An integrator has asked us for a wheeled base with a robot arm on it. It's for one site, a university robotics lab where students will program driving and picking together. That means one machine a year. The arm needs five axes and a two-finger gripper. It has to lift 1 kg at full stretch, take things up to 40 mm wide, and reach at least 550 mm out from the centre it turns on, with the gripper level, at bench heights from 700 to 900 mm.

It works indoors on dry, hard floors, drives at 1 m/s, and has to climb and park on 5 % ramps. With the arm folded it must stay within 1,400 mm long, 900 mm wide and 1,250 mm high, and under 100 kg. It has to turn right round inside a 2.4 m circle without reversing. It carries its own 24 V supply and shouldn't draw more than 350 W in ordinary work. The lab's own computer board goes aboard: FlexATX, 229 x 191 mm on the six standard holes, 12 V and 30 W. Students must be able to get at it from above. They also want a hand control on a lead. The emergency stop fits a standard 22 mm panel hole, where nobody has to lean into the arm's reach to hit it. It cuts every motor, and letting it go must start nothing.

We're a small sheet-metal and machine shop, so no moulds, castings or press tools for a single machine, and there's only one welder.

# The design

**What the brief loads**

I take 80 kg for the whole machine, with a third of it on the front. A 5 % ramp plus 2 % rolling drag asks for 785 N × 0.07 = 55 N. For the arm I estimate 1.1 kg for the upper link, 0.7 kg for the forearm and 1.1 kg for the hand, plus the 1 kg load.

**1. Three wheels, the front one driven and steered**

Four wheels on a rigid frame would lift one off an uneven floor, so they would need suspension. Two driven wheels and a castor would turn on the spot, but the 2.4 m circle doesn't ask for that, and heading would then depend on two motors matching. With one driven, steered wheel, the course is set by a single measured angle.

About 50° of lock would just fit the circle. I give it 60°: the head's outer corner then sweeps a radius of about 1.07 m. The wheelbase is 708 mm and the rear track 690 mm.

**2. Width set by the axle ends**

The frame is 468 mm wide and stands between the rear wheels. The stub axles end 396 mm from the centreline, and the covers' inner faces stand at 403.8 mm. This gives 810 mm overall, or about 815 mm over screw heads.

**3. The arm at the back, on a stand**

An arm in the middle of the deck would spend most of its reach over its own cart. I put the waist 47 mm ahead of the rear face. The stand lifts the shoulder to 787 mm, close to the middle of the bench range, and leaves room for the controller case below.

The waist is behind the rear axle, so I check tipping.
- Rearward, the cart's weight gives 80 × 236 = 18,900 kg·mm. Stretching the loaded arm takes away about 1,700, and the guard behind the cart another 300.
- Sideways, with the front wheel at full lock, the margin is 80 × 199 = 15,900 kg·mm against about 1,200.

**4. Shoulder, elbow and wrist motors stay on the body**

Full stretch puts about 15 N·m on the shoulder. One of my gearmotors gives 13 N·m there, so a plain motor at each joint fails. Instead, the elbow and wrist are driven by chains over free hubs on the shoulder shaft, which lead their share back to the body. The hand also keeps its angle to the floor when only the shoulder moves.

| Axis | Needs, N·m | Has, rated |
|---|---|---|
| Shoulder | 2.8 kg × 9.81 × 0.229 + 1.1 = 7.4 | 13 |
| Elbow | 2.1 × 9.81 × 0.229 + 1.0 = 5.7 | 12.5 |
| Wrist pitch | 1 × 9.81 × 0.157 + 0.5 = 2 | 12 |
| Waist | about 2.3, ramp and acceleration | 6.5 |
| Wrist roll | 1 kg held 50 mm off centre: 0.5 | 1.1 |
| Traction | 55 N × 0.18 m = 10 | 20 |
| Steering at rest | 0.8 × 262 N × 0.057 m (32 mm trail, 25 mm for the tyre's patch) = 12 | 25 |

Four like 12 V gearmotors serve the waist and the three cross axes. The cross axes reduce by 9 to 72 teeth, the waist by 9 to 36. The most loaded chain runs on 28 teeth. At peak it pulls 23 N·m / 0.0284 m = 810 N, against some 3,500 N breaking load for ANSI 25. Makers allow only some 640 N for repeated pulls, so the elbow's and wrist's current limits must come down.

The waist shaft runs in two bearings 91 mm apart, so 15 N·m puts 165 N on each.

**5. One hub design for three shafts**

Nine identical aluminium hubs with bronze bushes run on fixed 12 mm shafts. Each can take a plate, sprocket or cam on either side. One lathe set-up then serves every cross joint. The elbow and wrist shafts are held by screws in slots with 3 mm of travel, which tension the link chains.

**6. Fork, column and drive**

The traction motor is geared 25:1, then 15 to 30 teeth: 3,000 / 50 = 60 rpm, or 1.13 m/s on a 360 mm wheel. It hangs inside the near fork plate. An outboard bearing carries the outer end of its gearbox shaft.

The steering column runs in two 6205 bearings 120 mm apart. Peak drive force gives 167 N × 0.476 m + 262 N × 0.032 m = 88 N·m at the crown. On the 24 mm section that is 65 MPa against a yield of 345 for S355 bar this thick; fatigue at the weld to the crown is still to be worked out. A self-locking worm holds the steering.

**7. A gripper that holds without power**

Each rubber-faced finger must press 9.8 / (2 × 0.6) = 8 N to hold 1 kg. I estimate at least 18 N from 100 N at the nut. The M6 screw's 3.4° lead doesn't run back. Parallel links keep the finger faces square and open them to 45 mm.

**8. Stop and supply**

The stop button is on the head's front, 640 mm above the floor and 1,059 mm ahead of the waist axis; the arm reaches 624 mm. A latched relay drops the contactor, closes the brakes of the traction motor and the arm, and shorts the arm's motors. Logic stays powered, so the encoders keep count. Restarting takes the reset button and then a new command.

Two 12 V, 18 Ah lead-acid batteries stand low in the frame.

**How each family is made**
- Frame: S235 square tube, 25 × 1.5 mm for most of it, sawn, drilled and MIG welded. Only it and the fork need the one welder. Tubes closed by welding get vents.
- Skin: 1.2 mm DC01, laser-cut and mostly folded, with clinch nuts where the sheet needs a thread.
- Arm plates: 6061, laser-cut, then reamed where a hub, shaft, motor or dowel seats. Shelves and blocks are milled, because their seats need true bores.
- Shafts, hubs and sleeves: turned. The cross shafts, the front axle, the gripper's mitre shaft and the journal of its screw are also ground.
- Large arm sprockets: 7075 plate, laser-cut, then rim, teeth and bore milled in one set-up.
- Chain guards, lid cap and pendant case: sintered PA12, since moulds are out for one machine.
- Bought: motors, wheels, chains, bearings, switches, batteries and converters.

**Cables**

The arm's leads leave the case's rear wall by two 25-pole plugs, beside a third for the hand control, and hang in loose loops, from which the waist draws up to 380 mm. Leads cross the shoulder in open loops round its shaft. The traction leads enter the fork on the steering axis, so steering only bends them.

**Assembly and service**
1. Weld and coat the frame. Fit the trays, batteries and rear wheels.
2. Bolt in the head tube, build the fork on the bench and slide its column up. Add the steering drive.
3. Wire the case open, then fit its hood and cover.
4. Build the hand. Stack the links on their shafts from the near side, then join and tension the chains.
5. Bolt on the arm, then the panels, and last the guard round the cable loops.

The computer board stands open on the case cover, which lifts straight off once its four screws are out and the boards' leads are unplugged. One screw frees the battery strap.

**Check against the brief**
- 1 kg at full stretch: met by calculation on every axis; link masses still to be weighed.
- Reach 550 mm: met, about 600 mm to the middle of the fingers at both 700 and 900 mm height.
- 40 mm objects: met, 45 mm.
- 1 m/s: met, 1.1 m/s.
- 5 % ramp: climbing met by calculation; holding on the brake to be tested. That takes 39 N × 0.18 m / 50 = 0.14 N·m at the motor, which the order must specify.
- Size: met, about 1,363 × 815 × 1,130 mm of 1,400 × 900 × 1,250, with the guard round the cable loops.
- Under 100 kg: estimated at 81 kg with the arm's brakes and the loops' guard, to be weighed.
- 2.4 m circle: met, 2.14 m.
- 24 V: met, two 12 V batteries in series. 350 W: missed if every drive works at once, and to be tested. I expect 100 W for the ramp, 144 W for the arm's four large motors, 50 W for the electronics and 9 W to hold the arm's brakes open: 303 W before converter losses. Steering adds 50 W and the hand's motors 36 W, which makes 389 W. The controller must cap the drives' total; that isn't in the model yet.
- Computer board, hand control and stop: met in layout (229 × 191 mm on six holes, a lead to the case, a 22.3 mm hole 435 mm beyond the arm's reach); the stop circuit is to be tested, and its single relay checked for performance level c (ISO 13850).

**The sinking arm and the snagging loops**
- With its motors only shorted, the arm would sink when stopped stretched out and loaded, at an estimated 16° a second onto rubber, and could catch a hand on the bench. So the shoulder, elbow and wrist motors have spring-applied brakes behind their encoders. Each holds 0.04 N·m × 65.5 × 8 = 21 N·m at its joint, against 7.4 N·m on the shoulder, and a lever frees it by hand.
- The cable loops stand about 120 mm behind the cart, where they could snag on people and furniture. A guard folded from 1.5 mm aluminium closes them in behind and on both sides, from 355 to 520 mm above the floor. It stands 160 mm behind the rear panel, which leaves 37 mm of the permitted length. Its top is open, so the hand control's lead lifts out, and four screws free it.

**Weak spots still open**
- At a steady 350 W, 432 Wh of lead-acid yields perhaps 60 %, or about 45 minutes. If the buyer needs longer, the batteries must grow.
- A 10 mm step taken square by both rear wheels needs 523 N × 0.348 = 182 N, more than the 167 N peak drive force. I have to ask whether the lab has such steps; if so, the traction drive needs a tenth more peak torque, and its tyre a grip of 182 / 262 = 0.7, which has to be tested.
- Tensioning a link chain changes the link's length, so the controller needs it measured again.

design.py (build123d, millimetres) builds the pieces and their assembly, and ends with product, the parts list, where each made piece names the folder of its shop programs. Its other words: bodies: what moves as one, the first standing still; joins: how the copies of a body hold; joints: a tree, each at 0 in the pose drawn; stops: copies that meet at the end of a range; loops: pins that close a linkage; couples: gears, screws, belts and cables; followers: pushed along until they touch; rolls: how it runs on the floor; cables: drawn only; order: each copy with the way it comes from, and how far; show: about six seconds of the product at work; along: threaded on before the wire is fixed; yearly: how many are made in a year; spec: the ratings, loads, sizes and flows of such a product; drives: what moves each axis; tools: tool points with their payload. Part 1 of 6:

FILE: design.py
"""The head box is the front (+x); the arm looks rearward."""

from functools import cache
from math import acos, asin, atan, atan2, cos, degrees, pi, radians, sin, sqrt, tan

from build123d import *


# ---------------------------------------------------------------- frame
TUBE, TUBE_WALL, TUBE_CORNER = 25, 1.5, 2
REAR_X, NECK_X, HEAD_X, NOSE_X = -240, 420, 605, 865
FRAME_HALF, FRAME_BOTTOM, FRAME_TOP = 234, 140, 389
RAIL_Y, BAY = FRAME_HALF - TUBE / 2, 2 * (FRAME_HALF - TUBE)
LOW_Z, HIGH_Z, TRAY_Z = FRAME_BOTTOM + TUBE / 2, FRAME_TOP - TUBE / 2, FRAME_BOTTOM + TUBE
CROSS_HOLES = (-150, 0, 150)
DRIVER_HOLE = 9  # under a screw inside a tube
BEARER_X = (120, 370)  # cross members under the controller case
DECK_BEARER_X, DECK_BEARER = (-100, 100), 160  # outriggers under each wheel cover
NECK_TOP_Z, NECK_RUN = 477, HEAD_X - NECK_X
NECK_SLOPE = degrees(atan((NECK_TOP_Z - FRAME_TOP) / NECK_RUN))
UPPER_BRACE_Z = FRAME_TOP - TUBE / 2 / cos(radians(NECK_SLOPE))
LOWER_BRACE_Z, LOWER_BRACE_SLOPE, BRACE_SCREW = 187, 51, 50
HEAD_POST_Z, HEAD_POST_TOP, HEAD_POST_SCREW_Z = 392, 702, 562
HEAD_RAIL_Z, HEAD_RAIL_END, HEAD_CROSS = 507.5, 815, 60
HEAD_PLATE, HEAD_PLATE_T = 140, 6
STAND_TUBE, STAND_X, STAND_Y, STAND_TOP, STAND_TIE_Y = 20, (-230, -80), 195, 510, 185
MOUNT_T, MOUNT_Y, MOUNT_EDGE = 10, 95, 14
STAND_BUSH = (14, 22)  # its hole and its length
PILOT, RIVET_HOLE = 3.3, 3.3  # for 4.2 sheet-metal screws and 3 mm rivets
TIGHT = 0.02  # interference of the large bearings' outer rings; small ones and inner rings get half
LEAD_IN = 0.5  # chamfer at the mouth of a milled bore

# ---------------------------------------------------------------- skin
SHEET = 1.2
BODY_HALF, SKIRT_Z, DECK_IN = 405, 132, 206
SKIRT_IN, NECK_HALF = BODY_HALF - SHEET, FRAME_HALF + SHEET
CORNER_X = NECK_X - (SKIRT_IN - NECK_HALF)  # the skirt runs in at 45 degrees from here
SKIRT_SCREW_X, SKIRT_SCREW_Z, TAB, TAB_SCREW, REAR_FLANGE = -211, (155, 357), 25, 13, 45
DECK_SCREW_X = (-190, 90, 370)
PANEL_TOP, PANEL_BOTTOM = FRAME_TOP - 1.5, 135
CHIN_X, CHIN_Z, HEAD_TOP, HEAD_WALL_Z = 840, 490, 705, 548
LID_Z, LID_LIP, LID_SCREW_Z, LID_SCREW_Y, LID_SLOT_Y = HEAD_TOP - SHEET, 20, 692, 150, 25
FRONT_FLANGE, FRONT_SCREW_X, FRONT_SCREW_Z = 25, 851, (515, 675)
STRIP, STRIP_SCREWS = 59, (15, 45)
FLAP, FLAP_TONGUE, FLAP_LIFT, FLAP_NOTCH_Y = 138, 30, 22, (-105, 205)
FLAP_CREASE, FLAP_KINK = 95, 5  # a shallow fold that stiffens the flap
WALL_HOLE_Y, WALL_HOLE_Z, CLIP_AT = 85, 675, (800, 637)  # two holes in the head's rear wall; x and z of a cable clip's screw in its near side
HINGE_Y, HINGE_R, HINGE_LEAF, HINGE_WIDTH, HINGE_RIVETS = 150, 4, 20, 36, [(13, -10), (13, 10)]
CAP_D, CAP_HIGH, CAP_SCREW_R = 104, 30, 39
ISOLATOR_AT, ISOLATOR_SCREW = (775, -167), 23
STOP_BUTTON_AT, RESET_BUTTON_AT, BUTTON_HOLE = (-70, 640), (-135, 640), 22.3  # y and z on the head's front, beyond the arm's reach; holes to IEC 60947-5-1
CHARGE_AT, CHARGE_SCREW = (40, 310), 13  # y and z on the rear panel
LOOP_GUARD_DEEP, LOOP_GUARD_HALF, LOOP_GUARD_Z, LOOP_GUARD_EDGE = 160, 370, (355, 520), 15  # round the arm's cable loops, behind the rear panel
LOOP_GUARD_FOOT, LOOP_GUARD_FOOT_Z, LOOP_GUARD_SCREW_Y, LOOP_GUARD_SCREW_Z = 28, 255, 385, (270, 370)

# ---------------------------------------------------------------- wheels, fork and steering
WHEEL_R, TYRE_HALF, RIM_R, BEAD_R, RIM_WEB = 180, 38, 112, 101.5, 4  # tyre 3.00-8
TRACK_HALF, WHEELBASE, STEER_X = 345, 708, 740
WHEEL_SPIGOT, WHEEL_PCD, WHEEL_FLANGE, HUB_HALF = 52, 74, 90, 30  # a 13 mm socket passes between bolt and spigot
SPROCKET_PCD, SPROCKET_FLANGE, AXLE_SLEEVE, SLEEVE_FLANGE = 66, 80, 26, (38, 4)
AXLE_D, BEAM, BEAM_WALL, BEAM_HALF = 20, 30, 2, 280
FORK_IN, FORK_T, CROWN_TOP, CROWN_T, CROWN_X = 130, 5, 476, 8, (-72, 100)
FORK_OUT, FORK_TOP = FORK_IN + FORK_T, CROWN_TOP - WHEEL_R
FORK_NOTCH = [(-40, 282), (5, 275), (5, 232), (-36, 190)]  # at full lock the motor's leads pass through it
FORK_HEEL = [(-40, FORK_TOP), *FORK_NOTCH, (-32, -26), (12, -70)]  # from the axle
FORK_OUTLINE = [*FORK_HEEL, (118, 67), (220, 219), (176, 272), (140, FORK_TOP)]
FAR_FORK_OUTLINE = [*FORK_HEEL, (88, 20), (134, FORK_TOP)]
AXLE_DISC, AXLE_DISC_T, AXLE_SLIDE, ADJUST_WAY, ADJUST_AT, ADJUSTER = 66, 18, 8, 24, 66, 16
CHAIN_06B = (9.525, 6.35, 5.72, 8.2, 2.4)  # pitch, roller, inner width, plate height, both plates' thickness
CART_PINION, WHEEL_TEETH, STEER_TEETH, CART_SPROCKET_T = 15, 30, 45, 5
RELIEF_06B, RELIEF_ANGLE = 1.2, 30  # side relief of the teeth to ISO 606, and its slope to the face
DRIVE_CENTRES, DRIVE_WAY, DRIVE_CHAIN_Y, DRIVE_FACE_Y = 292, 55, 115, 100
WORM_SCREWS, WORM_SHAFT, WORM_BOX = [(-30, 30), (-30, -30), (30, -30)], 14, 63  # the output shaft runs through the whole depth of its gearbox
CHAIN_GUARD_IN, CHAIN_GUARD_WALL, CHAIN_GUARD_R, CHAIN_GUARD_BOSSES = 102.5, 3, 60, [(140, 50), (245, 47)]  # bosses along and beside the chain
OUTBOARD_D, OUTBOARD_T, OUTBOARD_PCD = 48, 12, 38
COLUMN_D, HEAD_TUBE_D, HEAD_TUBE_Z, HEAD_TUBE_PCD, HEAD_TOP_PCD = 25, 70, (490, 625), 90, 61
HEAD_PLATE_Z = HEAD_RAIL_Z + TUBE / 2
STEER_PLATE_T, STEER_CENTRES, STEER_WAY, STEER_CHAIN_Z, STEER_HUB = 6, 135.1, 70, 661.5, 22
STEER_PLATE_TOP = HEAD_TUBE_Z[1] + STEER_PLATE_T
STEER_RANGE, STOP_R, STOP_D, STOP_LONG, STOP_WAY = 60, 60, 14, 40, 77
SENSOR_Z, SENSOR_BRIDGE_T, SENSOR_GAP, SENSOR_POST_X, SENSOR_SCREW = 698, 3, 1.5, 86, 23
COLLAR_CAM_R, COLLAR_CAM_T = 20, 8
SLIDING_SEAT, RELIEF_D = COLUMN_D - 0.01, 23.5  # g6 seats: the load turns with these shafts, so only the outer rings are pressed
COLUMN_KEY, COLUMN_KEYWAY, WAIST_KEY, WAIST_KEYWAY, HUB_KEYWAY = (8, 7, 18), 4, (4, 4, 14), 2.5, 1.8  # DIN 6885: width, height, length; depths
COLUMN_THREAD, AXLE_THREAD = (20, 26), (16, 17.5)  # diameter and length

# ---------------------------------------------------------------- supply and controls
THICK_SHEET = 1.5
POWER_TRAY_X, BATTERY_X, TRAY_WIDE, TRAY_SCREW_X, TRAY_FLANGE = -115, sum(BEARER_X) / 2, 188, 60, 16  # the batteries stand between the bearers
TRAY_TOP = TRAY_Z + THICK_SHEET
BATTERY, STRAP_WIDE, STRAP_SCREW_Y = (181, 76, 167), 30, 93  # 12 V 18 Ah block
STRAP_HALF, STRAP_HIGH, STRAP_FOAM = BATTERY[1] + 4, BATTERY[2] + 4, 6  # the foam is squeezed by a third
STUD_SHOULDER = (6, 2)  # the strap's far foot slides under a shoulder screw
GUARD_X, GUARD_HALF, GUARD_POST, GUARD_POST_X, GUARD_POST_Y = (-170, 60), 130, 192, (-155, -40), 112
POWER_AT, POWER_SCREW = {"contactor": (10, -50), "fuse": (-15, -146), "branch": (-15, -185), "bus": (10, 75)}, 38  # on the rear tray
POWER_BODY = {"contactor": (56, 39, 62), "fuse": (56, 28, 24), "branch": (56, 36, 20), "bus": (56, 22, 16)}
BRANCH_PITCH, BRANCH_TABS = 13, 14  # four blade fuses
CASE_X, CASE_Y, CASE_TOP, CASE_LIP = (-160, 400), (-40, 183), 478, 22
CASE_SCREW_X, CASE_SCREW_Y = (CASE_X[0] + 13, CASE_X[1] - 13), (12, 160)
CASE_SEAM_X, CASE_POSTS = -60, [(-48, -25), (-48, 168)]  # the cover ends short of the arm's stand, so that it lifts straight off
MODULES = {"arm": ((0, 75), (215, 115, 50)), "logic": ((195, 125), (99, 82, 36)), "traction": ((250, 15), (120, 80, 42)), "steering": ((315, 125), (84, 56, 28))}  # middle and size
SOCKET_Z, SOCKET_Y, SOCKET_SCREW = 435, (5, 75, 145), 23.5  # D-sub 25
GLAND_WALL_X, GLAND_X, GLAND_Z = (215, 345), (240, 280, 320), 452  # the cards' leads leave by a tab of the base, not by the cover
PC_HOLE = (-108, 140)  # in the hood
CASE_INLET, CASE_OUTLET, GROMMET = (30, 155), (335, 76), 25  # in the floor
PC_AT, PC_SIZE, PC_Z = (95, 68), (229, 191), CASE_TOP + 6.5
PC_HOLES = [(-108.15, -62.48), (-108.15, 69.6), *[(x, y) for x in (49.3, 95.05) for y in (-85.34, 69.6)]]  # the six mounting holes of the FlexATX standard
PC_SOCKET, PC_PORTS = (64, -72), (-92, -62, -32)  # the ports stand along its near edge
BOARD_T, CARD, CARD_X, CARD_Y, CARD_Z, CARD_GAP, CARD_EDGE = 1.6, (160, 72), 235, 60, 520, 30, 5
CARD_HOLES = [(x * (CARD[0] / 2 - CARD_EDGE), y * (CARD[1] / 2 - CARD_EDGE)) for y in (-1, 1) for x in (-1, 1)]
CARD_PITCH, CARD_FOOT, CARD_FOOT_SCREW = CARD_GAP + BOARD_T, 18, 12
SERVO_PLUGS = {"supply": -62, "first axis": -34, "second axis": 2, "bus 1": 41, "bus 2": 60.5}  # along a card's upper edge
ARM_PLUGS = {"pendant": 5, "serial": 24, "bus 1": 41, "bus 2": 60.5}
CART_PLUGS = {"supply": -65.5, "contactor": -56.5, "traction": -45, "steering": -31, "stop": -17.5, "drive": -2.5, "sensor": 14, "left": 25.5, "right": 34.5, "serial": 45, "bus": 60.5}
PENDANT_PLUG, PENDANT_CORD_Z = (-55, 0), 11  # under its board
PENDANT, PENDANT_AT, PENDANT_WALL, PENDANT_BOARD_Z = (188, 106, 30), (-111, -340), 2.5, 20.7
PENDANT_SCREWS = [(x, y) for x in (-88, 0, 88) for y in (-47, 47)]
PENDANT_BOARD, PENDANT_POSTS = (166, 84), [(x, y) for x in (-69, -1, 65) for y in (-20, 20)]
KEY, KEYS = (13, 13), [(-77.5 + 17 * i, -30 + 20 * j) for j in range(4) for i in range(7)] + [(75, 30), (75, 10)]
KEY_WEB, KEY_HIGH = 1, 3
DISPLAY, DISPLAY_X, DISPLAY_TAIL, STOP_KEY_AT = (16, 56), 48, -36, (75, -30)

# ---------------------------------------------------------------- arm: pedestal and body
WAIST_X, MOUNT_Z, SHOULDER_Z, LINK = -194, STAND_TOP + MOUNT_T, 787, 228.6
PEDESTAL_HALF, PEDESTAL_T, PEDESTAL_TOP = 75, 6, 687
PEDESTAL_FOOT, PEDESTAL_HEAD = (-36, 115), (-46, 124)  # from the waist axis
SHELF_HALF, SHELF_T, TOP_SHELF_Z, LOW_SHELF_Z = PEDESTAL_HALF - PEDESTAL_T, 10, 663, 572
TOP_SHELF_X, LOW_SHELF_X, MOTOR_SHELF_X, SHELF_EDGE = (-44, 121), (-35, 35), (44, 109), 5.5
WEB_X, WEB_T, WEB_Z, WEB_EDGE = 46, 8, (588, 658), 10
FOOT_X, FOOT_BAR, FOOT_SCREW_X, FOOT_SCREW_Z, FOOT_BOLT_X = (-34, 113), (16, 30), (-27, 106), 544, (-12, 91)
FLOOR_X, FLOOR_Z, FLOOR_T, FLOOR_SCREW_X = (-56, 96), 697, 8, (-51, 24, 87)
SHELF_DOWEL, SHELF_DOWEL_X = (3, 12), (-18, 18)  # they keep the waist's two bores in line
DOWEL_SEAT, DOWEL_TRAVEL = SHELF_DOWEL[0] + 0.02, (0.5, 0.5)  # in the pedestal's side each shelf has a hole and a short slot that points at it
WAIST_RANGE, WAIST_STOP_AT, WAIST_STOP_D = 175, (66, 120), 5  # radius and angle of the floor's stop pin; the top shelf's stands opposite
SHELF_STOP_SEAT, SHELF_STOP_BODY, SHELF_STOP_NOSE = 10, (14, 15), 7  # the shelf's pin: its seat's diameter, its body's diameter and height, and its nose's height
SHELF_STOP_FIT, SHELF_STOP_RELIEF, SHELF_STOP_ROOT = 0.03, (9.4, 1.5), 0.5  # its interference, the wheel's run-out under its body, and the radius at its nose's root
WAIST_FLANGE, WAIST_FLANGE_T, WAIST_PCD, WAIST_TEETH, WAIST_CENTRES, WAIST_CHAIN_Z = 60, 6, 44, 36, 82.7, 558.5
BODY_IN, BODY_T, BODY_R, BODY_BOTTOM = 71, 4, 75, -95
WRIST_MOTOR, SHOULDER_MOTOR = (135.5, 1), (128.3, -23)  # distance and angle from the shoulder; the elbow motor faces the wrist motor
GUIDE_PADS, SHOULDER_SWITCH_WAY = [(-68, 0), (1, 70), (83, 45)], -37
SHOULDER_RANGE, BUFFER_X = [-13, 137], -50  # it ends on rubber both ways: sleeves on the body's rod, and buffers on its floor
MOTOR_PILOT, MOTOR_PCD, MOTOR_SHAFT, MOTOR_FLAT = 22, 38, 8, 3.5
FLANGE_T, FLANGE_EAR, WRIST_SLIDE, SHOULDER_SLIDE = 4, (31, 31), -24, 1  # a motor's flange: radius and angle of its two ears, and the ways that the flanges slide
# How far back and on from its drawn place a part slides in its slots, to tension a chain or to set a switch
STEER_TAKE_UP, MOTOR_TAKE_UP, LINK_TAKE_UP, GRIP_TAKE_UP, SWITCH_SET = (1, 1), (1, 4), (0.5, 2.5), (0.5, 1.5), (1.5, 1.5)

# ---------------------------------------------------------------- arm: links
CHAIN_25 = (6.35, 3.3, 3.2, 6, 1.6)
TOOTH_25, RELIEF_25, RIM_25 = 2.8, 0.8, 5.5  # ANSI 25 teeth: width, side relief, and how far in from their tips the chain's plates run
PINION_TEETH, BIG_TEETH, LINK_TEETH = 9, 72, 28
FOLD = 60 + 5 * 360 / LINK_TEETH  # the elbow's bend: a hub hole and five teeth
UPPER_ANGLE = 180 - FOLD
PLATE = 3
UPPER_IN, UPPER_R, ELBOW_R, LOBE = 63, 76, 39, 4
UPPER_RODS = [(109, -18), (114, -51), (196, -38)]
FORE_IN, FORE_HALF, FORE_NOSE, FORE_RODS = 43, 40, 36, [(74, 0), (121, -19.5), (121, 19.5)]
COVER_T, COVER_DEEP, COVER_SCREW, COVER_END = 1, 15, 8.5, 10
UPPER_COVER, FORE_COVER = (44, 40), (44, 52)  # first screw and screw pitch along the plate's edge
UPPER_TAPER = degrees(asin((UPPER_R - ELBOW_R) / LINK))
SHAFT_D, ROD_D, BUSH_D, BUSH_LONG = 12, 8, 16, 19.8
HUB_D, HUB_T, HUB_SPIGOT, HUB_PCD, HUB_CAM_R = 44, 9, 22, 33, 26
SEAT = HUB_T / 2
# Middles of the hubs on the three cross shafts, toward the near side
UPPER_HUB, ELBOW_HUB, WRIST_HUB, FORE_HUB = UPPER_IN - SEAT, SEAT - FORE_IN, 30.5, FORE_IN + PLATE + SEAT
# A switch's lever trips 10.7 +-0.8 from the holes. It stands free at 13.5, a lobe presses it to 10, and the slots take up the scatter.
SWITCH_T, SWITCH_HOLES, SWITCH_GAP = 6.4, [(-12.75, -13.5), (-3.25, -13.5)], 0.5  # from the tip of the lever
LEVER_PIVOT, LEVER_SWING = (-16.5, -6.5), 13
SWITCH_BASE_T, PAD_SCREWS, FOOT_SLOTS = 4, [(-12.75, -20.5), (-3.25, -20.5)], [(-21.5, -14), (5.5, -14)]

# ---------------------------------------------------------------- arm: hand (x along it from the pitch axis)
HAND_IN, HAND_OFFSET = WRIST_HUB - SEAT - PLATE, -9.5
BACK_X, BACK_Y, BACK_T = (-74, 48), -22, 6
NOSE_BLOCK_X, NOSE_BLOCK_Y, NOSE_SCREW_Y, BACK_SCREW_X = (64, 73.5), (BACK_Y, 44), (-18, -2, 38), (-23, 24)
NOSE_BOSS_X, NOSE_BOSS_Y = 49, 4  # the block runs back beside the roll motor, to set its two bearings apart
MITRE_X, MITRE_BACK, MITRE_TEETH, GRIP_TEETH = 30, 12.4, 16, 9
GRIP_CENTRES, GRIP_CHAIN_Y, SMALL_SHAFT, SMALL_PILOT, SMALL_SCREW = 13.5 * CHAIN_25[0], -34, 5, 13, 14
MODULE, ROLL_TEETH, ROLL_PINION, BACKLASH = 0.8, 62, 18, 0.08
ROLL_CENTRES = MODULE * (ROLL_TEETH + ROLL_PINION) / 2
GEAR_X, GEAR_T, DISC_D, DISC_T, ROLL_CAM_R = 78, 6, 57, 7, 20
ROLL_PINION_T, GRIP_JOURNAL, GRIP_THRUST, GRIP_BUFFER = 5, 7, (6, 12, 4.5), (6, 10, 4)  # thrust bearing and buffer: bore, outside, height
HAND_CAN, LOOM_D, TIE_AT, TIE = 30, 12, (34, 44, 54), (3.6, 1)  # cable ties: from the grip motor's face; width and thickness
PALM_X, PALM_T, PALM_SCREW, FINGER_T = GEAR_X + GEAR_T + DISC_T, 9, 18.5, 20
PIVOT_X, PIVOTS, FINGER_LINK, LINK_WIDE, LINK_T, MID_PIN = PALM_X + 5, (13, 24), 50, 10, 2, 38
FINGER_TIP, FINGER_FACE, PAD_T, PIN_D, PLAY = 21, 9, 2, 3, 0.2
DRIVE_LINK, NUT_PIN, NUT_T, OPEN_ANGLE = 30, 8, 8, 18
SHUT_ANGLE = -degrees(asin((FINGER_FACE - PAD_T) / FINGER_LINK))


def nut_place(angle):
    """How far the gripper's nut lies beyond the pivots when the finger links lean out by this angle."""
    out = PIVOTS[1] + MID_PIN * sin(radians(angle)) - NUT_PIN
    return MID_PIN * cos(radians(angle)) - sqrt(DRIVE_LINK**2 - out**2)


NUT_AT, NUT_SHUT, NUT_OPEN = nut_place(0), nut_place(SHUT_ANGLE), nut_place(OPEN_ANGLE)

THREAD_PITCH = {2: 0.4, 3: 0.5, 4: 0.7, 5: 0.8, 6: 1, 8: 1.25, 10: 1.5}
CLEAR = {2: 2.4, 3: 3.4, 4: 4.5, 5: 5.5, 6: 6.6, 8: 9, 10: 11}
CLINCH_HOLE = {3: 4.2, 4: 5.4}
X, Y, Z = Vector(1, 0, 0), Vector(0, 1, 0), Vector(0, 0, 1)
UP, DOWN = (Align.CENTER, Align.CENTER, Align.MIN), (Align.CENTER, Align.CENTER, Align.MAX)


# ================================================================ sketches and features that several pieces share
def polar(r, angle):
    return Vector(r * cos(radians(angle)), r * sin(radians(angle)))


def ring(pcd, count, start=0):
    return [polar(pcd / 2, start + 360 * k / count) for k in range(count)]


def at(point, way):
    """A place whose z points along way."""
    return Plane(origin=tuple(point), z_dir=tuple(way)).location


def side(x, y, z):
    """A place for an upright plate: its x runs forward, its y up and its z toward the near side."""
    return Location((x, y, z), (90, 0, 0))


FLIP = Rot(180, 0, 0)


def holes(d, points):
    with Locations(*points):
        Circle(d / 2, mode=Mode.SUBTRACT)


def slots(d, points, way, travel):
    back, on = travel
    with Locations(*[Vector(p) + polar((on - back) / 2, way) for p in points]):
        SlotCenterToCenter(back + on, d, rotation=way, mode=Mode.SUBTRACT)


def drilled(d, depth, places):
    """Holes from faces whose outward normal is each place's z."""
    with Locations(*places):
        Cylinder(d / 2, depth, align=DOWN, mode=Mode.SUBTRACT)


def tapped(d, depth, places):
    """Blind threads, drilled three pitches deeper."""
    drilled(d, depth, places)
    drilled(d - THREAD_PITCH[d], depth + 3 * THREAD_PITCH[d], places)


def countersunk(d, depth, places):
    with Locations(*places):
        CounterSinkHole(CLEAR[d] / 2, 1.12 * d, depth, 90)


def bored(d, depth, places):
    """A seat with its lead-in."""
    with Locations(*places):
        CounterSinkHole(d / 2, d / 2 + LEAD_IN, depth, 90)


def turned(steps, bores=(), start=0, edge=0.4):
    """Half section about z. Steps and bores run upward from start as (diameter, length); a third figure is that step's own chamfer."""
    def run(stack):
        z, points = start, []
        for d, long, *own in stack:
            points += [(d / 2, z, *(own or [edge])), (d / 2, z + long, *(own or [edge]))]
            z += long
        return points

    corners = run(steps) + run(bores or [(0, sum(s[1] for s in steps))])[::-1]
    points = []
    for a, b, c in zip(corners[-1:] + corners, corners, corners[1:] + corners[:1]):
        here, back, on = Vector(b[:2]), Vector(a[:2]) - Vector(b[:2]), Vector(c[:2]) - Vector(b[:2])
        size = min(b[2], 0.35 * back.length, 0.35 * on.length) if b[2] <= edge else b[2]
        broken = b[0] > 0 and on.cross(back).Z > 0 and size > 0.1
        points += [here + back.normalized() * size, here + on.normalized() * size] if broken else [here]
    with BuildSketch(Plane.XZ) as section:
        Polygon(*points, align=None)
    return section.sketch


def folded(plane, points, t):
    """Section of bent sheet with an inside radius of one thickness: one face runs through the points, the metal lies to its left."""
    face = [Vector(p) for p in points]
    ways = [(b - a).normalized() for a, b in zip(face, face[1:])]
    left = [Z.cross(w) for w in ways]
    across = [left[0], *((a + b) / (1 + a.dot(b)) for a, b in zip(left, left[1:])), left[-1]]
    back = [p + n * t for p, n in zip(face, across)]
    inward = [a.cross(b).Z > 0 for a, b in zip(ways, ways[1:])]
    with BuildSketch(plane) as section:
        Polygon(*face, *back[::-1], align=None)
        for a, b, turns_in in zip(face[1:], back[1:], inward):
            for corner, radius in zip((a, b) if turns_in else (b, a), (2 * t, t)):
                fillet(section.vertices().sort_by_distance(corner)[0], radius)
    return section.sketch


def belted(circles):
    """The outline that a belt takes round (centre, radius) circles, listed anticlockwise."""
    circles = [(Vector(c), r) for c, r in circles]
    pairs = list(zip(circles, circles[1:] + circles[:1]))
    out = [degrees(atan2((b - a).Y, (b - a).X) - acos((r - s) / (b - a).length)) for (a, r), (b, s) in pairs]
    with BuildSketch() as outline:
        with BuildLine():
            for k, ((a, r), (b, s)) in enumerate(pairs):
                CenterArc(a, r, out[k - 1], (out[k] - out[k - 1]) % 360)
                Line(a + polar(r, out[k]), b + polar(s, out[k]))
        make_face()
    return outline.sketch


def lobed(r, way, crest=1.5, foot=10):
    """A cam's lobe on a circle of radius r, with ramps on both sides."""
    with BuildSketch() as lobe:
        Polygon(polar(r - 5, way), polar(r - 0.5, way - degrees(foot / r)), polar(r + LOBE, way - degrees(crest / r)), polar(r + LOBE, way + degrees(crest / r)), polar(r - 0.5, way + degrees(foot / r)), align=None)
    return lobe.sketch


def tube_section(size=TUBE, wall=TUBE_WALL):
    with BuildSketch(Plane.YZ) as section:
        RectangleRounded(size, size, TUBE_CORNER + wall - TUBE_WALL)
        RectangleRounded(size - 2 * wall, size - 2 * wall, TUBE_CORNER - TUBE_WALL, mode=Mode.SUBTRACT)
    return section.sketch


def pitch_radius(teeth, chain):
    return chain[0] / 2 / sin(pi / teeth)


def tip_radius(teeth, chain):
    return chain[0] * (0.5 + 1 / tan(pi / teeth)) / 2


def sprocket_section(teeth, chain, t, wide, relief, rim=0):
    """Half section of a sprocket cut from plate t thick: its rim is as wide as the teeth, and both their sides are relieved to lead the chain on."""
    tip, slope = tip_radius(teeth, chain), tan(radians(RELIEF_ANGLE))
    start = tip - relief / slope
    step = [(tip - rim, wide), (tip - rim, t)] if rim else []
    with BuildSketch(Plane.XZ) as section:
        Polygon((0, 0), (start, 0), (start + wide / 2 / slope, wide / 2), (start, wide), *step, (0, t), align=None)
    return section.sketch


def sprocket_outline(teeth, chain):
    """Roller-chain teeth to ISO 606, with a seat on +x."""
    r, seat, tip = pitch_radius(teeth, chain), chain[1] / 2 + 0.06, tip_radius(teeth, chain)
    low, rise = Vector(r, 0) + polar(seat, 118), polar(1, 28)
    high = low + rise * (sqrt(low.dot(rise) ** 2 + tip**2 - low.length**2) - low.dot(rise))
    place = lambda p, k, flank=1: Vector(p.X, flank * p.Y).rotate(Axis.Z, 360 * k / teeth)
    with BuildSketch() as outline:
        with BuildLine():
            add([edge for k in range(teeth) for edge in (
                Edge.make_line(place(high, k, -1), place(low, k, -1)), Edge.make_three_point_arc(place(low, k, -1), place(Vector(r - seat, 0), k), place(low, k)),
                Edge.make_line(place(low, k), place(high, k)), Edge.make_line(place(high, k), place(high, k + 1, -1)))])
        make_face()
    return outline.sketch


def chain_run(teeth, pinion, centres, chain, phase):
    """Roller middles of a chain from a sprocket at the origin, turned by phase, to a pinion on +x; and how the pinion is turned."""
    big, small = pitch_radius(teeth, chain), pitch_radius(pinion, chain)
    leave = degrees(acos((big - small) / centres))
    wrap, turn = teeth * (180 - leave) / 180, pinion * leave / 180
    links = round(wrap + turn + 2 * centres * sin(radians(leave)) / chain[0])
    span, hub = (links - wrap - turn) / 2, Vector(centres, 0)
    first = (phase - leave) * teeth / 360 % 1
    between = lambda a, b, share: a + (b - a) * share

    def roller(s):
        if s < wrap:
            return polar(big, leave + 360 * s / teeth)
        if s < wrap + span:
            return between(polar(big, -leave), hub + polar(small, -leave), (s - wrap) / span)
        if s < wrap + span + turn:
            return hub + polar(small, 360 * (s - wrap - span) / pinion - leave)
        return between(hub + polar(small, leave), polar(big, leave), (s - wrap - span - turn) / span)

    return [roller(first + k) for k in range(links)], 360 * ((first - wrap - span) % 1) / pinion - leave


def gear_outline(teeth):
    """Involute teeth, 20 degrees, with a tooth on +x."""
    r = MODULE * teeth / 2
    base, root, tip = r * cos(radians(20)), r - 1.25 * MODULE, r + MODULE
    involute = lambda radius: tan(acos(base / radius)) - acos(base / radius)
    half = lambda radius: degrees((pi * MODULE / 2 - BACKLASH) / 2 / r + involute(r) - involute(max(radius, base)))
    foot = max(base, root + 0.3 * MODULE)
    flank = lambda k, way: [polar(radius, 360 * k / teeth + way * half(radius)) for radius in (foot, r, tip)]
    heel = lambda k, way: polar(root, 360 * k / teeth + way * (half(foot) + degrees(0.15 * MODULE / root)))
    with BuildSketch() as outline:
        with BuildLine():
            add([edge for k in range(teeth) for edge in (
                Edge.make_line(heel(k, -1), flank(k, -1)[0]), Edge.make_three_point_arc(*flank(k, -1)), Edge.make_line(flank(k, -1)[2], flank(k, 1)[2]),
                Edge.make_three_point_arc(*flank(k, 1)[::-1]), Edge.make_line(flank(k, 1)[0], heel(k, 1)), Edge.make_line(heel(k, 1), heel(k + 1, -1)))])
        make_face()
    return outline.sketch


def switch_place(r, way):
    """A microswitch whose lever looks at a cam of radius r from the direction way."""
    return Pos(polar(r + SWITCH_GAP, way)) * Rot(0, 0, way + 90)


def placed(place, points):
    return [(place * Pos(p)).position for p in points]


def cover_screws(place, cover):
    return [(place * Pos(cover[0] + k * cover[1], -COVER_SCREW)).position for k in (0, 1)]


# Places within a link's plate
UPPER_EDGE, FORE_EDGE = Rot(0, 0, -UPPER_TAPER) * Pos(0, UPPER_R), FLIP * Pos(0, FORE_HALF)
SHOULDER_SWITCH = switch_place(UPPER_R, SHOULDER_SWITCH_WAY)
LINK_SWITCH = Pos(LINK, 0) * switch_place(HUB_CAM_R, 180)
WAIST_SWITCH = switch_place(COLLAR_CAM_R, 90)
STEER_SWITCHES = [switch_place(COLLAR_CAM_R, way * (STEER_RANGE + 6)) for way in (1, -1)]  # the top of the lobe's ramp trips them at the range's end
ROLL_SWITCH = Pos(GEAR_X - SWITCH_GAP, -3.5) * Rot(0, 0, -90)
HUB_HOLES = ring(HUB_PCD, 3)
FLANGE_EARS = [polar(FLANGE_EAR[0], 180 + way * FLANGE_EAR[1]) for way in (-1, 1)]
WRIST_FLANGE, SHOULDER_FLANGE = (Pos(polar(*motor)) * Rot(0, 0, slide) for motor, slide in ((WRIST_MOTOR, WRIST_SLIDE), (SHOULDER_MOTOR, SHOULDER_SLIDE)))
WRIST_EAR, BODY_ROD_AT = placed(WRIST_FLANGE, FLANGE_EARS)  # the body's rod takes the screw of the second ear
SHOULDER_EARS = placed(SHOULDER_FLANGE, FLANGE_EARS)
DRIVE_AT, STEER_AT = polar(DRIVE_CENTRES, DRIVE_WAY), polar(STEER_CENTRES, STEER_WAY)
GRIP_MOTOR_X = MITRE_X - GRIP_CENTRES
ADJUSTER_PLACE = Rot(0, 0, ADJUST_WAY) * Pos(ADJUST_AT, 0)
ADJUSTER_SCREWS = [(0, -8), (0, 8)]
CHAIN_GUARD_SCREWS = [Vector(x, way * y).rotate(Axis.Z, DRIVE_WAY) for way in (1, -1) for x, y in CHAIN_GUARD_BOSSES]
SKIRT = Plane((CORNER_X, SKIRT_IN, 0), x_dir=(1, 1, 0), z_dir=(1, -1, 0))  # across the slanted skirt
SKIRT_LONG = (SKIRT_IN - NECK_HALF) * sqrt(2)


def module_screws(name):
    long, wide, _ = MODULES[name][1]
    return [Vector(way * (long / 2 - 10), way * (wide / 2 - 10)) for way in (-1, 1)]


# ================================================================ standard parts
def socket_head(size, top, deep):
    with BuildSketch(Plane.XY.offset(top - deep)) as key:
        RegularPolygon(size / 2, 6, major_radius=False)
    return key.sketch


def shank(d, long):
    tip = min(0.12 * d, 0.6)
    return [(0, -long), (d / 2 - tip, -long), (d / 2, tip - long)]


@cache
def make_button_screw(d, long):
    """ISO 7380."""
    head, high, key = {3: (5.7, 1.65, 2), 4: (7.6, 2.2, 2.5), 5: (9.5, 2.75, 3), 6: (10.5, 3.3, 4), 8: (14, 4.4, 5), 10: (17.5, 5.5, 6)}[d]
    with BuildPart() as screw:
        with BuildSketch(Plane.XZ):
            with BuildLine():
                Polyline((0.21 * head, high), (0, high), *shank(d, long), (d / 2, 0), (head / 2, 0), (head / 2, 0.15 * high))
                RadiusArc((head / 2, 0.15 * high), (0.21 * head, high), -0.55 * head)
            make_face()
        revolve(axis=Axis.Z)
        extrude(socket_head(key, high, 0.6 * high), high, mode=Mode.SUBTRACT)
    return screw.part


@cache
def make_cap_screw(d, long):
    """ISO 4762."""
    head, key = {2: (3.8, 1.5), 3: (5.5, 2.5), 4: (7, 3), 5: (8.5, 4), 6: (10, 5)}[d]
    with BuildPart() as screw:
        with BuildSketch(Plane.XZ):
            Polygon(*shank(d, long), (d / 2, 0), (head / 2, 0), (head / 2, 0.9 * d), (0.45 * head, d), (0, d), align=None)
        revolve(axis=Axis.Z)
        extrude(socket_head(key, d, 0.55 * d), d, mode=Mode.SUBTRACT)
    return screw.part


@cache
def make_sunk_screw(d, long):
    """ISO 10642."""
    with BuildPart() as screw:
        with BuildSketch(Plane.XZ):
            Polygon(*shank(d, long), (d / 2, -0.62 * d), (1.12 * d, 0), (0, 0), align=None)
        revolve(axis=Axis.Z)
        extrude(socket_head({4: 2.5, 5: 3}[d], 0, 0.44 * d), d, mode=Mode.SUBTRACT)
    return screw.part


@cache
def make_set_screw(d, long):
    """ISO 4026."""
    with BuildPart() as screw:
        with BuildSketch(Plane.XZ):
            Polygon(*shank(d, long), (d / 2, 0), (0, 0), align=None)
        revolve(axis=Axis.Z)
        extrude(socket_head(d / 2, 0, 0.39 * long), long, mode=Mode.SUBTRACT)
    return screw.part


@cache
def make_tapping_screw(d, long):
    with BuildPart() as screw:
        with BuildSketch(Plane.XZ):
            Polygon((0, -long), (0.1 * d, -long), (d / 2, 0.8 * d - long), (d / 2, 0), (0.95 * d, 0), (0.95 * d, 0.48 * d), (0.62 * d, 0.83 * d), (0, 0.83 * d), align=None)
        revolve(axis=Axis.Z)
        with Locations(Pos(0, 0, 0.83 * d), Location((0, 0, 0.83 * d), (0, 0, 90))):
            Box(d, 0.2 * d, 0.9 * d, mode=Mode.SUBTRACT)
    return screw.part


FLATS = {3: 5.5, 4: 7, 6: 10, 8: 13, 10: 16, 16: 24, 20: 30}


@cache
def make_bolt(d, long):
    """ISO 4017."""
    with BuildPart() as bolt:
        with BuildSketch():
            RegularPolygon(FLATS[d] / 2, 6, major_radius=False)
        extrude(amount={6: 4, 8: 5.3, 10: 6.4}[d])
        with BuildSketch(Plane.XZ):
            Polygon(*shank(d, long), (d / 2, 0), (0, 0), align=None)
        revolve(axis=Axis.Z)
    return bolt.part


@cache
def make_nut(d, high, collar=0):
    """ISO 4032, ISO 4035, and with a collar ISO 10511."""
    flats = FLATS[d]
    with BuildPart() as nut:
        with BuildSketch():
            RegularPolygon(flats / 2, 6, major_radius=False)
        extrude(amount=high)
        revolve(turned([(1.16 * flats, high, 0.075 * flats)], edge=0), Axis.Z, mode=Mode.INTERSECT)
        if collar:
            with Locations((0, 0, high)):
                Cone(0.47 * flats, 0.4 * flats, collar, align=UP)
        Hole(d / 2)
    return nut.part


@cache
def make_washer(bore, outside, t):
    with BuildPart() as washer:
        Cylinder(outside / 2, t, align=UP)
        Hole(bore / 2)
    return washer.part


@cache
def make_clinch_nut(d):
    body, high = {3: (6.3, 1.5), 4: (7.9, 2)}[d]
    with BuildPart() as nut:
        revolve(turned([(CLINCH_HOLE[d], 0.9), (body, high)], [(d, 0.9 + high)], -0.9, edge=0), Axis.Z)
    return nut.part


@cache
def make_rivet(d, grip):
    with BuildPart() as rivet:
        with BuildSketch(Plane.XZ):
            with BuildLine():
                Polyline((0.87 * d, 0), (d / 2, 0), (d / 2, -grip), (0.87 * d, -grip))
                RadiusArc((0.87 * d, -grip), (0, -grip - 0.6 * d), d)
                Line((0, -grip - 0.6 * d), (0, 0.6 * d))
                RadiusArc((0, 0.6 * d), (0.87 * d, 0), d)
            make_face()
        revolve(axis=Axis.Z)
    return rivet.part


BEARINGS = {6001: (12, 28, 8), 6004: (20, 42, 12), 6205: (25, 52, 15), 6801: (12, 21, 5), 6804: (20, 32, 7), 6805: (25, 37, 7)}


def bearing_seat(number):
    """Diameter and width of the bore that a bearing is pressed into."""
    _, outside, wide = BEARINGS[number]
    return round(outside - (TIGHT if outside > 40 else TIGHT / 2), 2), wide


@cache
def make_inner_ring(number):
    bore, outside, wide = BEARINGS[number]
    return make_washer(bore, bore + 0.32 * (outside - bore), wide)


@cache
def make_outer_ring(number):
    bore, outside, wide = BEARINGS[number]
    with BuildPart() as outer:
        revolve(turned([(outside, wide, 0.3)], [(bore + 0.34 * (outside - bore), wide)], edge=0), Axis.Z)
    return outer.part


def make_rod(d, long, edge=0.3):
    """Dowels to ISO 2338, magnets and plain pins."""
    with BuildPart() as rod:
        revolve(turned([(d, long)], edge=edge), Axis.Z)
    return rod.part


def make_e_clip():
    """DIN 6799, 2.3."""
    with BuildPart() as clip:
        with BuildSketch():
            Circle(3)
            Circle(1.15, mode=Mode.SUBTRACT)
            Polygon((0, -0.97), (3, -1.2), (3, 1.2), (0, 0.97), align=None, mode=Mode.SUBTRACT)
        extrude(amount=0.6)
    return clip.part


def make_key(wide, high, long):
    """DIN 6885 A: it lies along z and stands on x = 0."""
    with BuildPart() as key:
        with BuildSketch(Plane.YZ):
            SlotOverall(long, wide, rotation=90)
        extrude(amount=high)
    return key.part


def make_spacer_stud(long, stud, d=3, deep=8):
    """Hexagon spacer, female below and male above."""
    with BuildPart() as spacer:
        with BuildSketch():
            RegularPolygon(FLATS[d] / 2, 6, major_radius=False)
        extrude(amount=long)
        Cylinder(d / 2, long + stud, align=UP)
        drilled(d, min(deep, long - 1), [FLIP])
    return spacer.part


def make_shoulder_screw():
    """M4; its shoulder stands on z = 0."""
    with BuildPart() as screw:
        revolve(turned([(4, 5), STUD_SHOULDER, (10, 3)], start=-5), Axis.Z)
        extrude(socket_head(3, STUD_SHOULDER[1] + 3, 2), 2, mode=Mode.SUBTRACT)
    return screw.part


def make_buffer():
    """A self-adhesive rubber foot, 10 x 3, under z = 0."""
    with BuildPart() as buffer:
        Cone(4.2, 5, 3, align=DOWN)
    return buffer.part


def make_cable_tie(circles):
    """Drawn tight round these (centre, radius) circles, with its head under the last."""
    wide, t = TIE
    (x, y), r = circles[-1]
    with BuildPart() as tie:
        with BuildSketch():
            for grow, mode in ((t, Mode.ADD), (0, Mode.SUBTRACT)):
                if len(circles) > 1:
                    add(belted([(centre, radius + grow) for centre, radius in circles]), mode=mode)
                else:
                    Circle(r + grow, mode=mode)
        extrude(amount=wide / 2, both=True)
        with Locations((x + r + t + 1.5, y)):
            Box(4, 5, wide + 1.4)
    return tie.part


def make_cable_clip():
    """A nylon P-clip for a 4 mm lead that runs along z; its tab lies on y = 0."""
    with BuildPart() as clip:
        with BuildSketch():
            Rectangle(14, 2, align=(Align.MIN, Align.MIN))
            Rectangle(5, 2, align=(Align.MAX, Align.MIN))
            with Locations((12, 3)):
                Circle(3)
                Circle(2, mode=Mode.SUBTRACT)
        extrude(amount=5, both=True)
        drilled(CLEAR[4], 2, [at((0, 2, 0), Y)])
    return clip.part


def make_tube_plug(size):
    """Its head lies on the tube's end at z = 0."""
    bore = size - 2 * TUBE_WALL
    with BuildPart() as plug:
        with BuildSketch():
            RectangleRounded(size, size, TUBE_CORNER)
        extrude(amount=2)
        with BuildSketch():
            RectangleRounded(bore + 0.04, bore + 0.04, TUBE_CORNER - TUBE_WALL)
            RectangleRounded(bore - 4, bore - 4, 1, mode=Mode.SUBTRACT)
        extrude(amount=-11)
    return plug.part


def make_cord_gland():
    with BuildPart() as gland:
        revolve(turned([(10, 7), (14, 3), (12, 10, 2)], [(5, 20)], -7), Axis.Z)
    return gland.part


def make_grommet():
    with BuildPart() as grommet:
        revolve(turned([(GROMMET + 2.4, 2), (GROMMET, THICK_SHEET), (GROMMET + 5, 2)], [(GROMMET - 7, 4 + THICK_SHEET)], -2 - THICK_SHEET), Axis.Z)
    return grommet.part


# ================================================================ bought units
def make_tyre():
    with BuildPart() as tyre:
        with BuildSketch(Plane.XZ):
            with BuildLine():
                Polyline((RIM_R + 1, -27), (BEAD_R, -27), (BEAD_R, -21), (RIM_R + 3, -21))
                ThreePointArc((RIM_R + 3, -21), (WHEEL_R - 37, 5 - TYRE_HALF), (WHEEL_R - 14, -21))
                ThreePointArc((WHEEL_R - 14, -21), (WHEEL_R - 8, 0), (WHEEL_R - 14, 21))
                ThreePointArc((WHEEL_R - 14, 21), (WHEEL_R - 37, TYRE_HALF - 5), (RIM_R + 3, 21))
                Polyline((RIM_R + 3, 21), (BEAD_R, 21), (BEAD_R, 27), (RIM_R + 1, 27))
                ThreePointArc((RIM_R + 1, 27), (WHEEL_R - 37, TYRE_HALF), (WHEEL_R - 9, 28))
                ThreePointArc((WHEEL_R - 9, 28), (WHEEL_R, 0), (WHEEL_R - 9, -28))
                ThreePointArc((WHEEL_R - 9, -28), (WHEEL_R - 37, -TYRE_HALF), (RIM_R + 1, -27))
            make_face()
            with Locations(*[(WHEEL_R - z * z / 90, z) for z in (-20, -7, 7, 20)]):  # tread grooves
                Rectangle(6, 3, mode=Mode.SUBTRACT)
        revolve(axis=Axis.Z)
    return tyre.part


def make_rim():
    half = [(BEAD_R - 13, RIM_WEB / 2), (BEAD_R - 9, 14), (BEAD_R - 4, 19), (BEAD_R - 4, 29), (BEAD_R, 32), (RIM_R, 32), (RIM_R, 27), (BEAD_R, 27), (BEAD_R, 16), (BEAD_R - 6, 10)]
    with BuildPart() as rim:
        with BuildSketch(Plane.XZ):
            Polygon((WHEEL_SPIGOT / 2, RIM_WEB / 2), *half, *[(r, -z) for r, z in half[::-1]], (WHEEL_SPIGOT / 2, -RIM_WEB / 2), align=None)
        revolve(axis=Axis.Z)
        with BuildSketch():
            with PolarLocations(66, 3, 202):  # windows between the three spokes
                Ellipse(21, 36)
            with Locations(*ring(WHEEL_PCD, 4)):
                Circle(CLEAR[8] / 2)
        extrude(amount=RIM_WEB, both=True, mode=Mode.SUBTRACT)
        with Locations(at(polar(BEAD_R - 8, 268) + Z * 12, polar(-1, 268) + Z * 0.7)):  # valve
            Cylinder(4, 24, align=UP)
    return rim.part


@cache
def make_chain(teeth, pinion, centres, chain, phase=0):
    """A closed roller chain as it lies: two rows of plates, and the rollers between them."""
    rollers, _ = chain_run(teeth, pinion, centres, chain, phase)
    links = list(zip(rollers, rollers[1:] + rollers[:1]))
    out = [(b - a).normalized().cross(Z) for a, b in links]
    waist = lambda k, way: (links[k][0] + links[k][1]) / 2 + out[k] * way * 0.36 * chain[3]
    crest = lambda k, way: rollers[k] + (out[k - 1] + out[k]).normalized() * way * chain[3] / 2
    rim = lambda way: Wire([Edge.make_three_point_arc(waist(k - 1, way), crest(k, way), waist(k, way)) for k in range(len(links))])
    with BuildPart() as loop:
        with BuildSketch(Plane.XY.offset(chain[2] / 2), Plane.XY.offset(-chain[2] / 2 - chain[4])):
            add(Face(rim(1), [rim(-1)]))
        extrude(amount=chain[4], dir=Z)
        with Locations(*rollers):
            Cylinder(chain[1] / 2, chain[2])
    return loop.part


def make_arm_pinion():
    """Teeth about z = 0, the hub below them, a set screw from +x."""
    with BuildPart() as pinion:
        extrude(sprocket_outline(PINION_TEETH, CHAIN_25), 1.4, both=True)
        revolve(turned([(16, 8), (11.2, 3)], start=-12), Axis.Z)
        Hole(MOTOR_SHAFT / 2)
        drilled(4, 6, [at((8, 0, -8), X)])
    return pinion.part


def make_grip_sprocket():
    with BuildPart() as sprocket:
        extrude(sprocket_outline(GRIP_TEETH, CHAIN_25), 1.4, both=True)
        Cylinder(5.8, 9, align=UP)
        Hole(SMALL_SHAFT / 2)
        drilled(3, 6, [at((5.8, 0, 6), X)])
    return sprocket.part


def make_cart_sprocket(teeth, bore, hub, long, key):
    """Teeth about z = 0, the hub below them; keyway to DIN 6885 on +x and a set screw over it."""
    top = CART_SPROCKET_T / 2
    with BuildPart() as sprocket:
        extrude(sprocket_outline(teeth, CHAIN_06B), top, both=True)
        revolve(turned([(hub, long)], start=top - long), Axis.Z)
        Hole(bore / 2)
        Box(bore / 2 + key[1], key[0], 2 * long, align=(Align.MIN, Align.CENTER, Align.CENTER), mode=Mode.SUBTRACT)
        drilled(5, hub / 2, [at((hub / 2, 0, top - long + 4.5), X)])
    return sprocket.part


def make_mitre_gear():
    """Module 0.8, with its apex at the origin, its back at z = MITRE_BACK and a tooth on +x."""
    r = MODULE * MITRE_TEETH / 2
    flank = [(38.7, 6.2), (42, 6.1), (45, 5.0), (47.6, 3.6), (50, 1.8)]  # cone angle and half a tooth's width in degrees
    outline = lambda z: [polar(z * tan(radians(cone)), 360 * k / MITRE_TEETH + way * wide) for k in range(MITRE_TEETH) for way in (-1, 1) for cone, wide in flank[::-way]]
    with BuildPart() as gear:
        for z in (3.8, 7.2):
            with BuildSketch(Plane.XY.offset(z)):
                Polygon(*outline(z), align=None)
        loft(ruled=True)
        with BuildSketch(Plane.XZ):
            Polygon((0, 4.8), (3.8, 4.8), (4.7, 3.9), (r + 0.7, r - 0.7), (r - 0.75, r + 0.75), (0, r + 0.75), align=None)
        revolve(axis=Axis.Z, mode=Mode.INTERSECT)
        with Locations((0, 0, MITRE_BACK)):
            Cylinder(5.5, MITRE_BACK - 7.1, align=DOWN)
        Hole(SMALL_SHAFT / 2)
        drilled(3, 5, [at((5.5, 0, 10), X)])
    return gear.part


def make_arm_motor():
    """Spur gearbox and motor behind the mounting face at z = 0."""
    with BuildPart() as motor:
        revolve(turned([(40, 52), (50, 32, 1.5), (MOTOR_PILOT - 0.1, 2)], start=-84), Axis.Z)
        drilled(MOTOR_SHAFT + 0.1, 14, [Pos(0, 0, 2)])
        drilled(4, 9, [Pos(p) for p in ring(MOTOR_PCD, 4, 45)])
    return motor.part


def make_arm_motor_shaft():
    with BuildPart() as shaft:
        revolve(turned([(MOTOR_SHAFT, 56.9)], start=-11.9), Axis.Z)
        with Locations((MOTOR_FLAT, 0, 5)):
            Box(2, MOTOR_SHAFT, 44, align=(Align.MIN, Align.CENTER, Align.MIN), mode=Mode.SUBTRACT)
    return shaft.part


def make_encoder(d, long, start):
    """The black cap on a motor's tail, with its lead's socket."""
    with BuildPart() as cap:
        revolve(turned([(d, long, 1.5)], [(d - 12, 1), (0, long - 1)], start - long), Axis.Z)
        with Locations((d / 2 - 2, 0, start - long / 2)):
            Box(8, 12, 9)
    return cap.part


def make_arm_brake():
    """It stands behind the encoder of an arm motor; its lever frees it by hand."""
    with BuildPart() as brake:
        revolve(turned([(40, 26)], start=-132), Axis.Z)
        with Locations((20, 0, -128)):
            Box(16, 5, 3)
    return brake.part


def make_hand_motor():
    with BuildPart() as motor:
        revolve(turned([(HAND_CAN, 46), (34, 26, 1), (SMALL_PILOT - 0.1, 2)], start=-72), Axis.Z)
        drilled(SMALL_SHAFT + 0.1, 10, [Pos(0, 0, 2)])
        drilled(3, 8, [Pos(0, way * SMALL_SCREW) for way in (-1, 1)])
    return motor.part


def make_hand_motor_shaft():
    with BuildPart() as shaft:
        revolve(turned([(SMALL_SHAFT, 28.9)], start=-7.9), Axis.Z)
        with Locations((2, 0, 4)):
            Box(2, SMALL_SHAFT, 20, align=(Align.MIN, Align.CENTER, Align.MIN), mode=Mode.SUBTRACT)
    return shaft.part

def make_worm_motor(can, tail=(), nose=()):
    """Size 030 worm gearbox behind its face at z = 0. The motor, a stack of (diameter, length), points along -x, an encoder along +x."""
    worm = Plane((0, -30, -32), x_dir=(0, 1, 0), z_dir=(1, 0, 0)).location
    with BuildPart() as unit:
        with BuildSketch():
            with Locations((0, -8.5)):
                RectangleRounded(80, 97, 8)
        extrude(amount=-WORM_BOX)
        stack = [*tail, can, (46, 14), (40, 72), *nose]
        add(worm * revolve(turned(stack, start=-48 - sum(s[1] for s in (*tail, can)), edge=2), Axis.Z, mode=Mode.PRIVATE))
        drilled(WORM_SHAFT + 0.1, WORM_BOX, [Pos()])
        drilled(6, 14, [Pos(p) for p in WORM_SCREWS])
    return unit.part


def make_worm_shaft(out, key_z, journal=()):
    """The output shaft with its 5 x 5 key on +x. Its rear end lies open, flush with the gearbox's back, where an anvil takes the force of pressing."""
    with BuildPart() as shaft:
        revolve(turned([(WORM_SHAFT, WORM_BOX + out), *journal], start=-WORM_BOX), Axis.Z)
        add(Pos(WORM_SHAFT / 2 - 3, 0, key_z) * make_key(5, 5, 15))
    return shaft.part


def make_switch():
    """Subminiature microswitch, 20 x 10 x 6.4. The tip of its lever is the origin."""
    with BuildPart() as switch:
        with BuildSketch():
            with Locations((-8, -11)):
                RectangleRounded(20, 10, 0.8)
            holes(2.2, SWITCH_HOLES)
        extrude(amount=SWITCH_T)
        with Locations(*[(x, -17.5, SWITCH_T / 2) for x in (-16, -8, 0)]):
            Box(0.6, 4, 2)
        with Locations((*LEVER_PIVOT, SWITCH_T / 2)):
            Cylinder(1.05, 3.7, mode=Mode.SUBTRACT)
    return switch.part


def make_switch_lever():
    """A hinged lever with a humped tip, which a cam may pass either way. The spring inside the switch returns it."""
    with BuildPart() as lever:
        with BuildSketch(Plane.XY.offset(SWITCH_T / 2)):
            Polygon((LEVER_PIVOT[0], -5.85), (-2.2, -2.5), (-0.6, -0.3), (0.6, -0.3), (1.9, -1.8), (2.1, -1.6), (0.7, 0), (-0.7, 0), (-2.35, -2.2), (LEVER_PIVOT[0], -5.55), align=None)
            with Locations(LEVER_PIVOT):
                Circle(1)
        extrude(amount=1.8, both=True)
    return lever.part


def make_steering_sensor():
    with BuildPart() as sensor:
        with BuildSketch():
            SlotCenterToCenter(2 * SENSOR_SCREW, 10)
            holes(CLEAR[3], [(way * SENSOR_SCREW, 0) for way in (-1, 1)])
        extrude(amount=3)
        Cylinder(17, 18, align=UP)
    return sensor.part


def make_isolator():
    """Battery key switch with a lozenge flange."""
    with BuildPart() as isolator:
        extrude(belted([((ISOLATOR_SCREW, 0), 7), ((0, 0), 19), ((-ISOLATOR_SCREW, 0), 7), ((0, 0), 19)]), 4)
        revolve(turned([(28, 36), (20, 14, 2), (10, 12, 1)], start=-32), Axis.Z)
        with Locations((-7, 0, -32), (7, 0, -32)):
            Cylinder(3, 12, align=DOWN)
        with Locations((0, 0, 26)):
            Box(18, 3, 9, align=UP)
        drilled(CLEAR[4], 4, [Pos(way * ISOLATOR_SCREW, 0, 4) for way in (-1, 1)])
    return isolator.part


def make_stop_button():
    """Mushroom head for a 22 mm panel hole."""
    with BuildPart() as button:
        revolve(turned([(19, 26), (22, 12), (29, 8), (18, 8), (40, 13, 4)], start=-38), Axis.Z)
    return button.part


def make_reset_button():
    """Flush head for a 22 mm panel hole."""
    with BuildPart() as button:
        revolve(turned([(19, 26), (22, 12), (29, 9, 1), (22, 1.5)], start=-38), Axis.Z)
    return button.part


def make_charge_socket():
    with BuildPart() as socket:
        with BuildSketch():
            RectangleRounded(2 * CHARGE_SCREW + 8, 26, 4)
            holes(CLEAR[3], [(way * CHARGE_SCREW, 0) for way in (-1, 1)])
        extrude(amount=2)
        Cylinder(9, 22, align=DOWN)
        drilled(15, 14, [Pos(0, 0, 2)])
    return socket.part


def make_battery():
    long, wide, high = BATTERY
    with BuildPart() as battery:
        with BuildSketch():
            RectangleRounded(long, wide, 4)
        extrude(amount=high)
        with Locations(*[(long / 2 - 11, way * (wide / 2 - 9), high) for way in (-1, 1)]):  # sunk terminals
            Box(24, 20, 28, mode=Mode.SUBTRACT)
            Box(12, 3, 15, align=DOWN)
    return battery.part


def make_power_part(body, blades=0):
    """Contactor, fuse holder or bus block: a body on a foot, with two terminal studs or a row of blade fuses."""
    with BuildPart() as part:
        with BuildSketch():
            RectangleRounded(2 * POWER_SCREW + 12, body[1], 4)
            holes(CLEAR[4], [(way * POWER_SCREW, 0) for way in (-1, 1)])
        extrude(amount=3)
        Box(*body, align=UP)
        with Locations((0, 0, body[2])):
            if blades:
                with GridLocations(BRANCH_PITCH, 0, blades, 1):
                    Box(5, 19, 12, align=UP)
            else:
                with GridLocations(2 * body[0] / 3, 0, 2, 1):
                    Cylinder(3, 10, align=UP)
    return part.part


def make_module(name):
    """A converter or bridge in a finned case, with a terminal strip on top."""
    long, wide, high = MODULES[name][1]
    with BuildPart() as module:
        Box(long, wide, high, align=UP)
        with Locations((-8, 0, high)):
            with GridLocations(0, 8, 1, wide // 8 - 1):
                Box(long - 30, 4, high / 2, mode=Mode.SUBTRACT)
        with Locations((long / 2 - 8, 0, high)):
            Box(12, wide - 16, 9, align=UP)
        drilled(4, 8, [Pos(p) * FLIP for p in module_screws(name)])
    return module.part


def make_socket():
    """D-sub 25 socket behind a wall: its flange lies under z = 0, with threaded bosses."""
    with BuildPart() as socket:
        Box(53, 12.5, 4, align=DOWN)
        Box(39, 10, 12, align=DOWN)
        with BuildSketch():
            Trapezoid(38.4, 8, 80)
        extrude(amount=8)
        drilled(3, 4, [Pos(way * SOCKET_SCREW, 0) for way in (-1, 1)])
    return socket.part
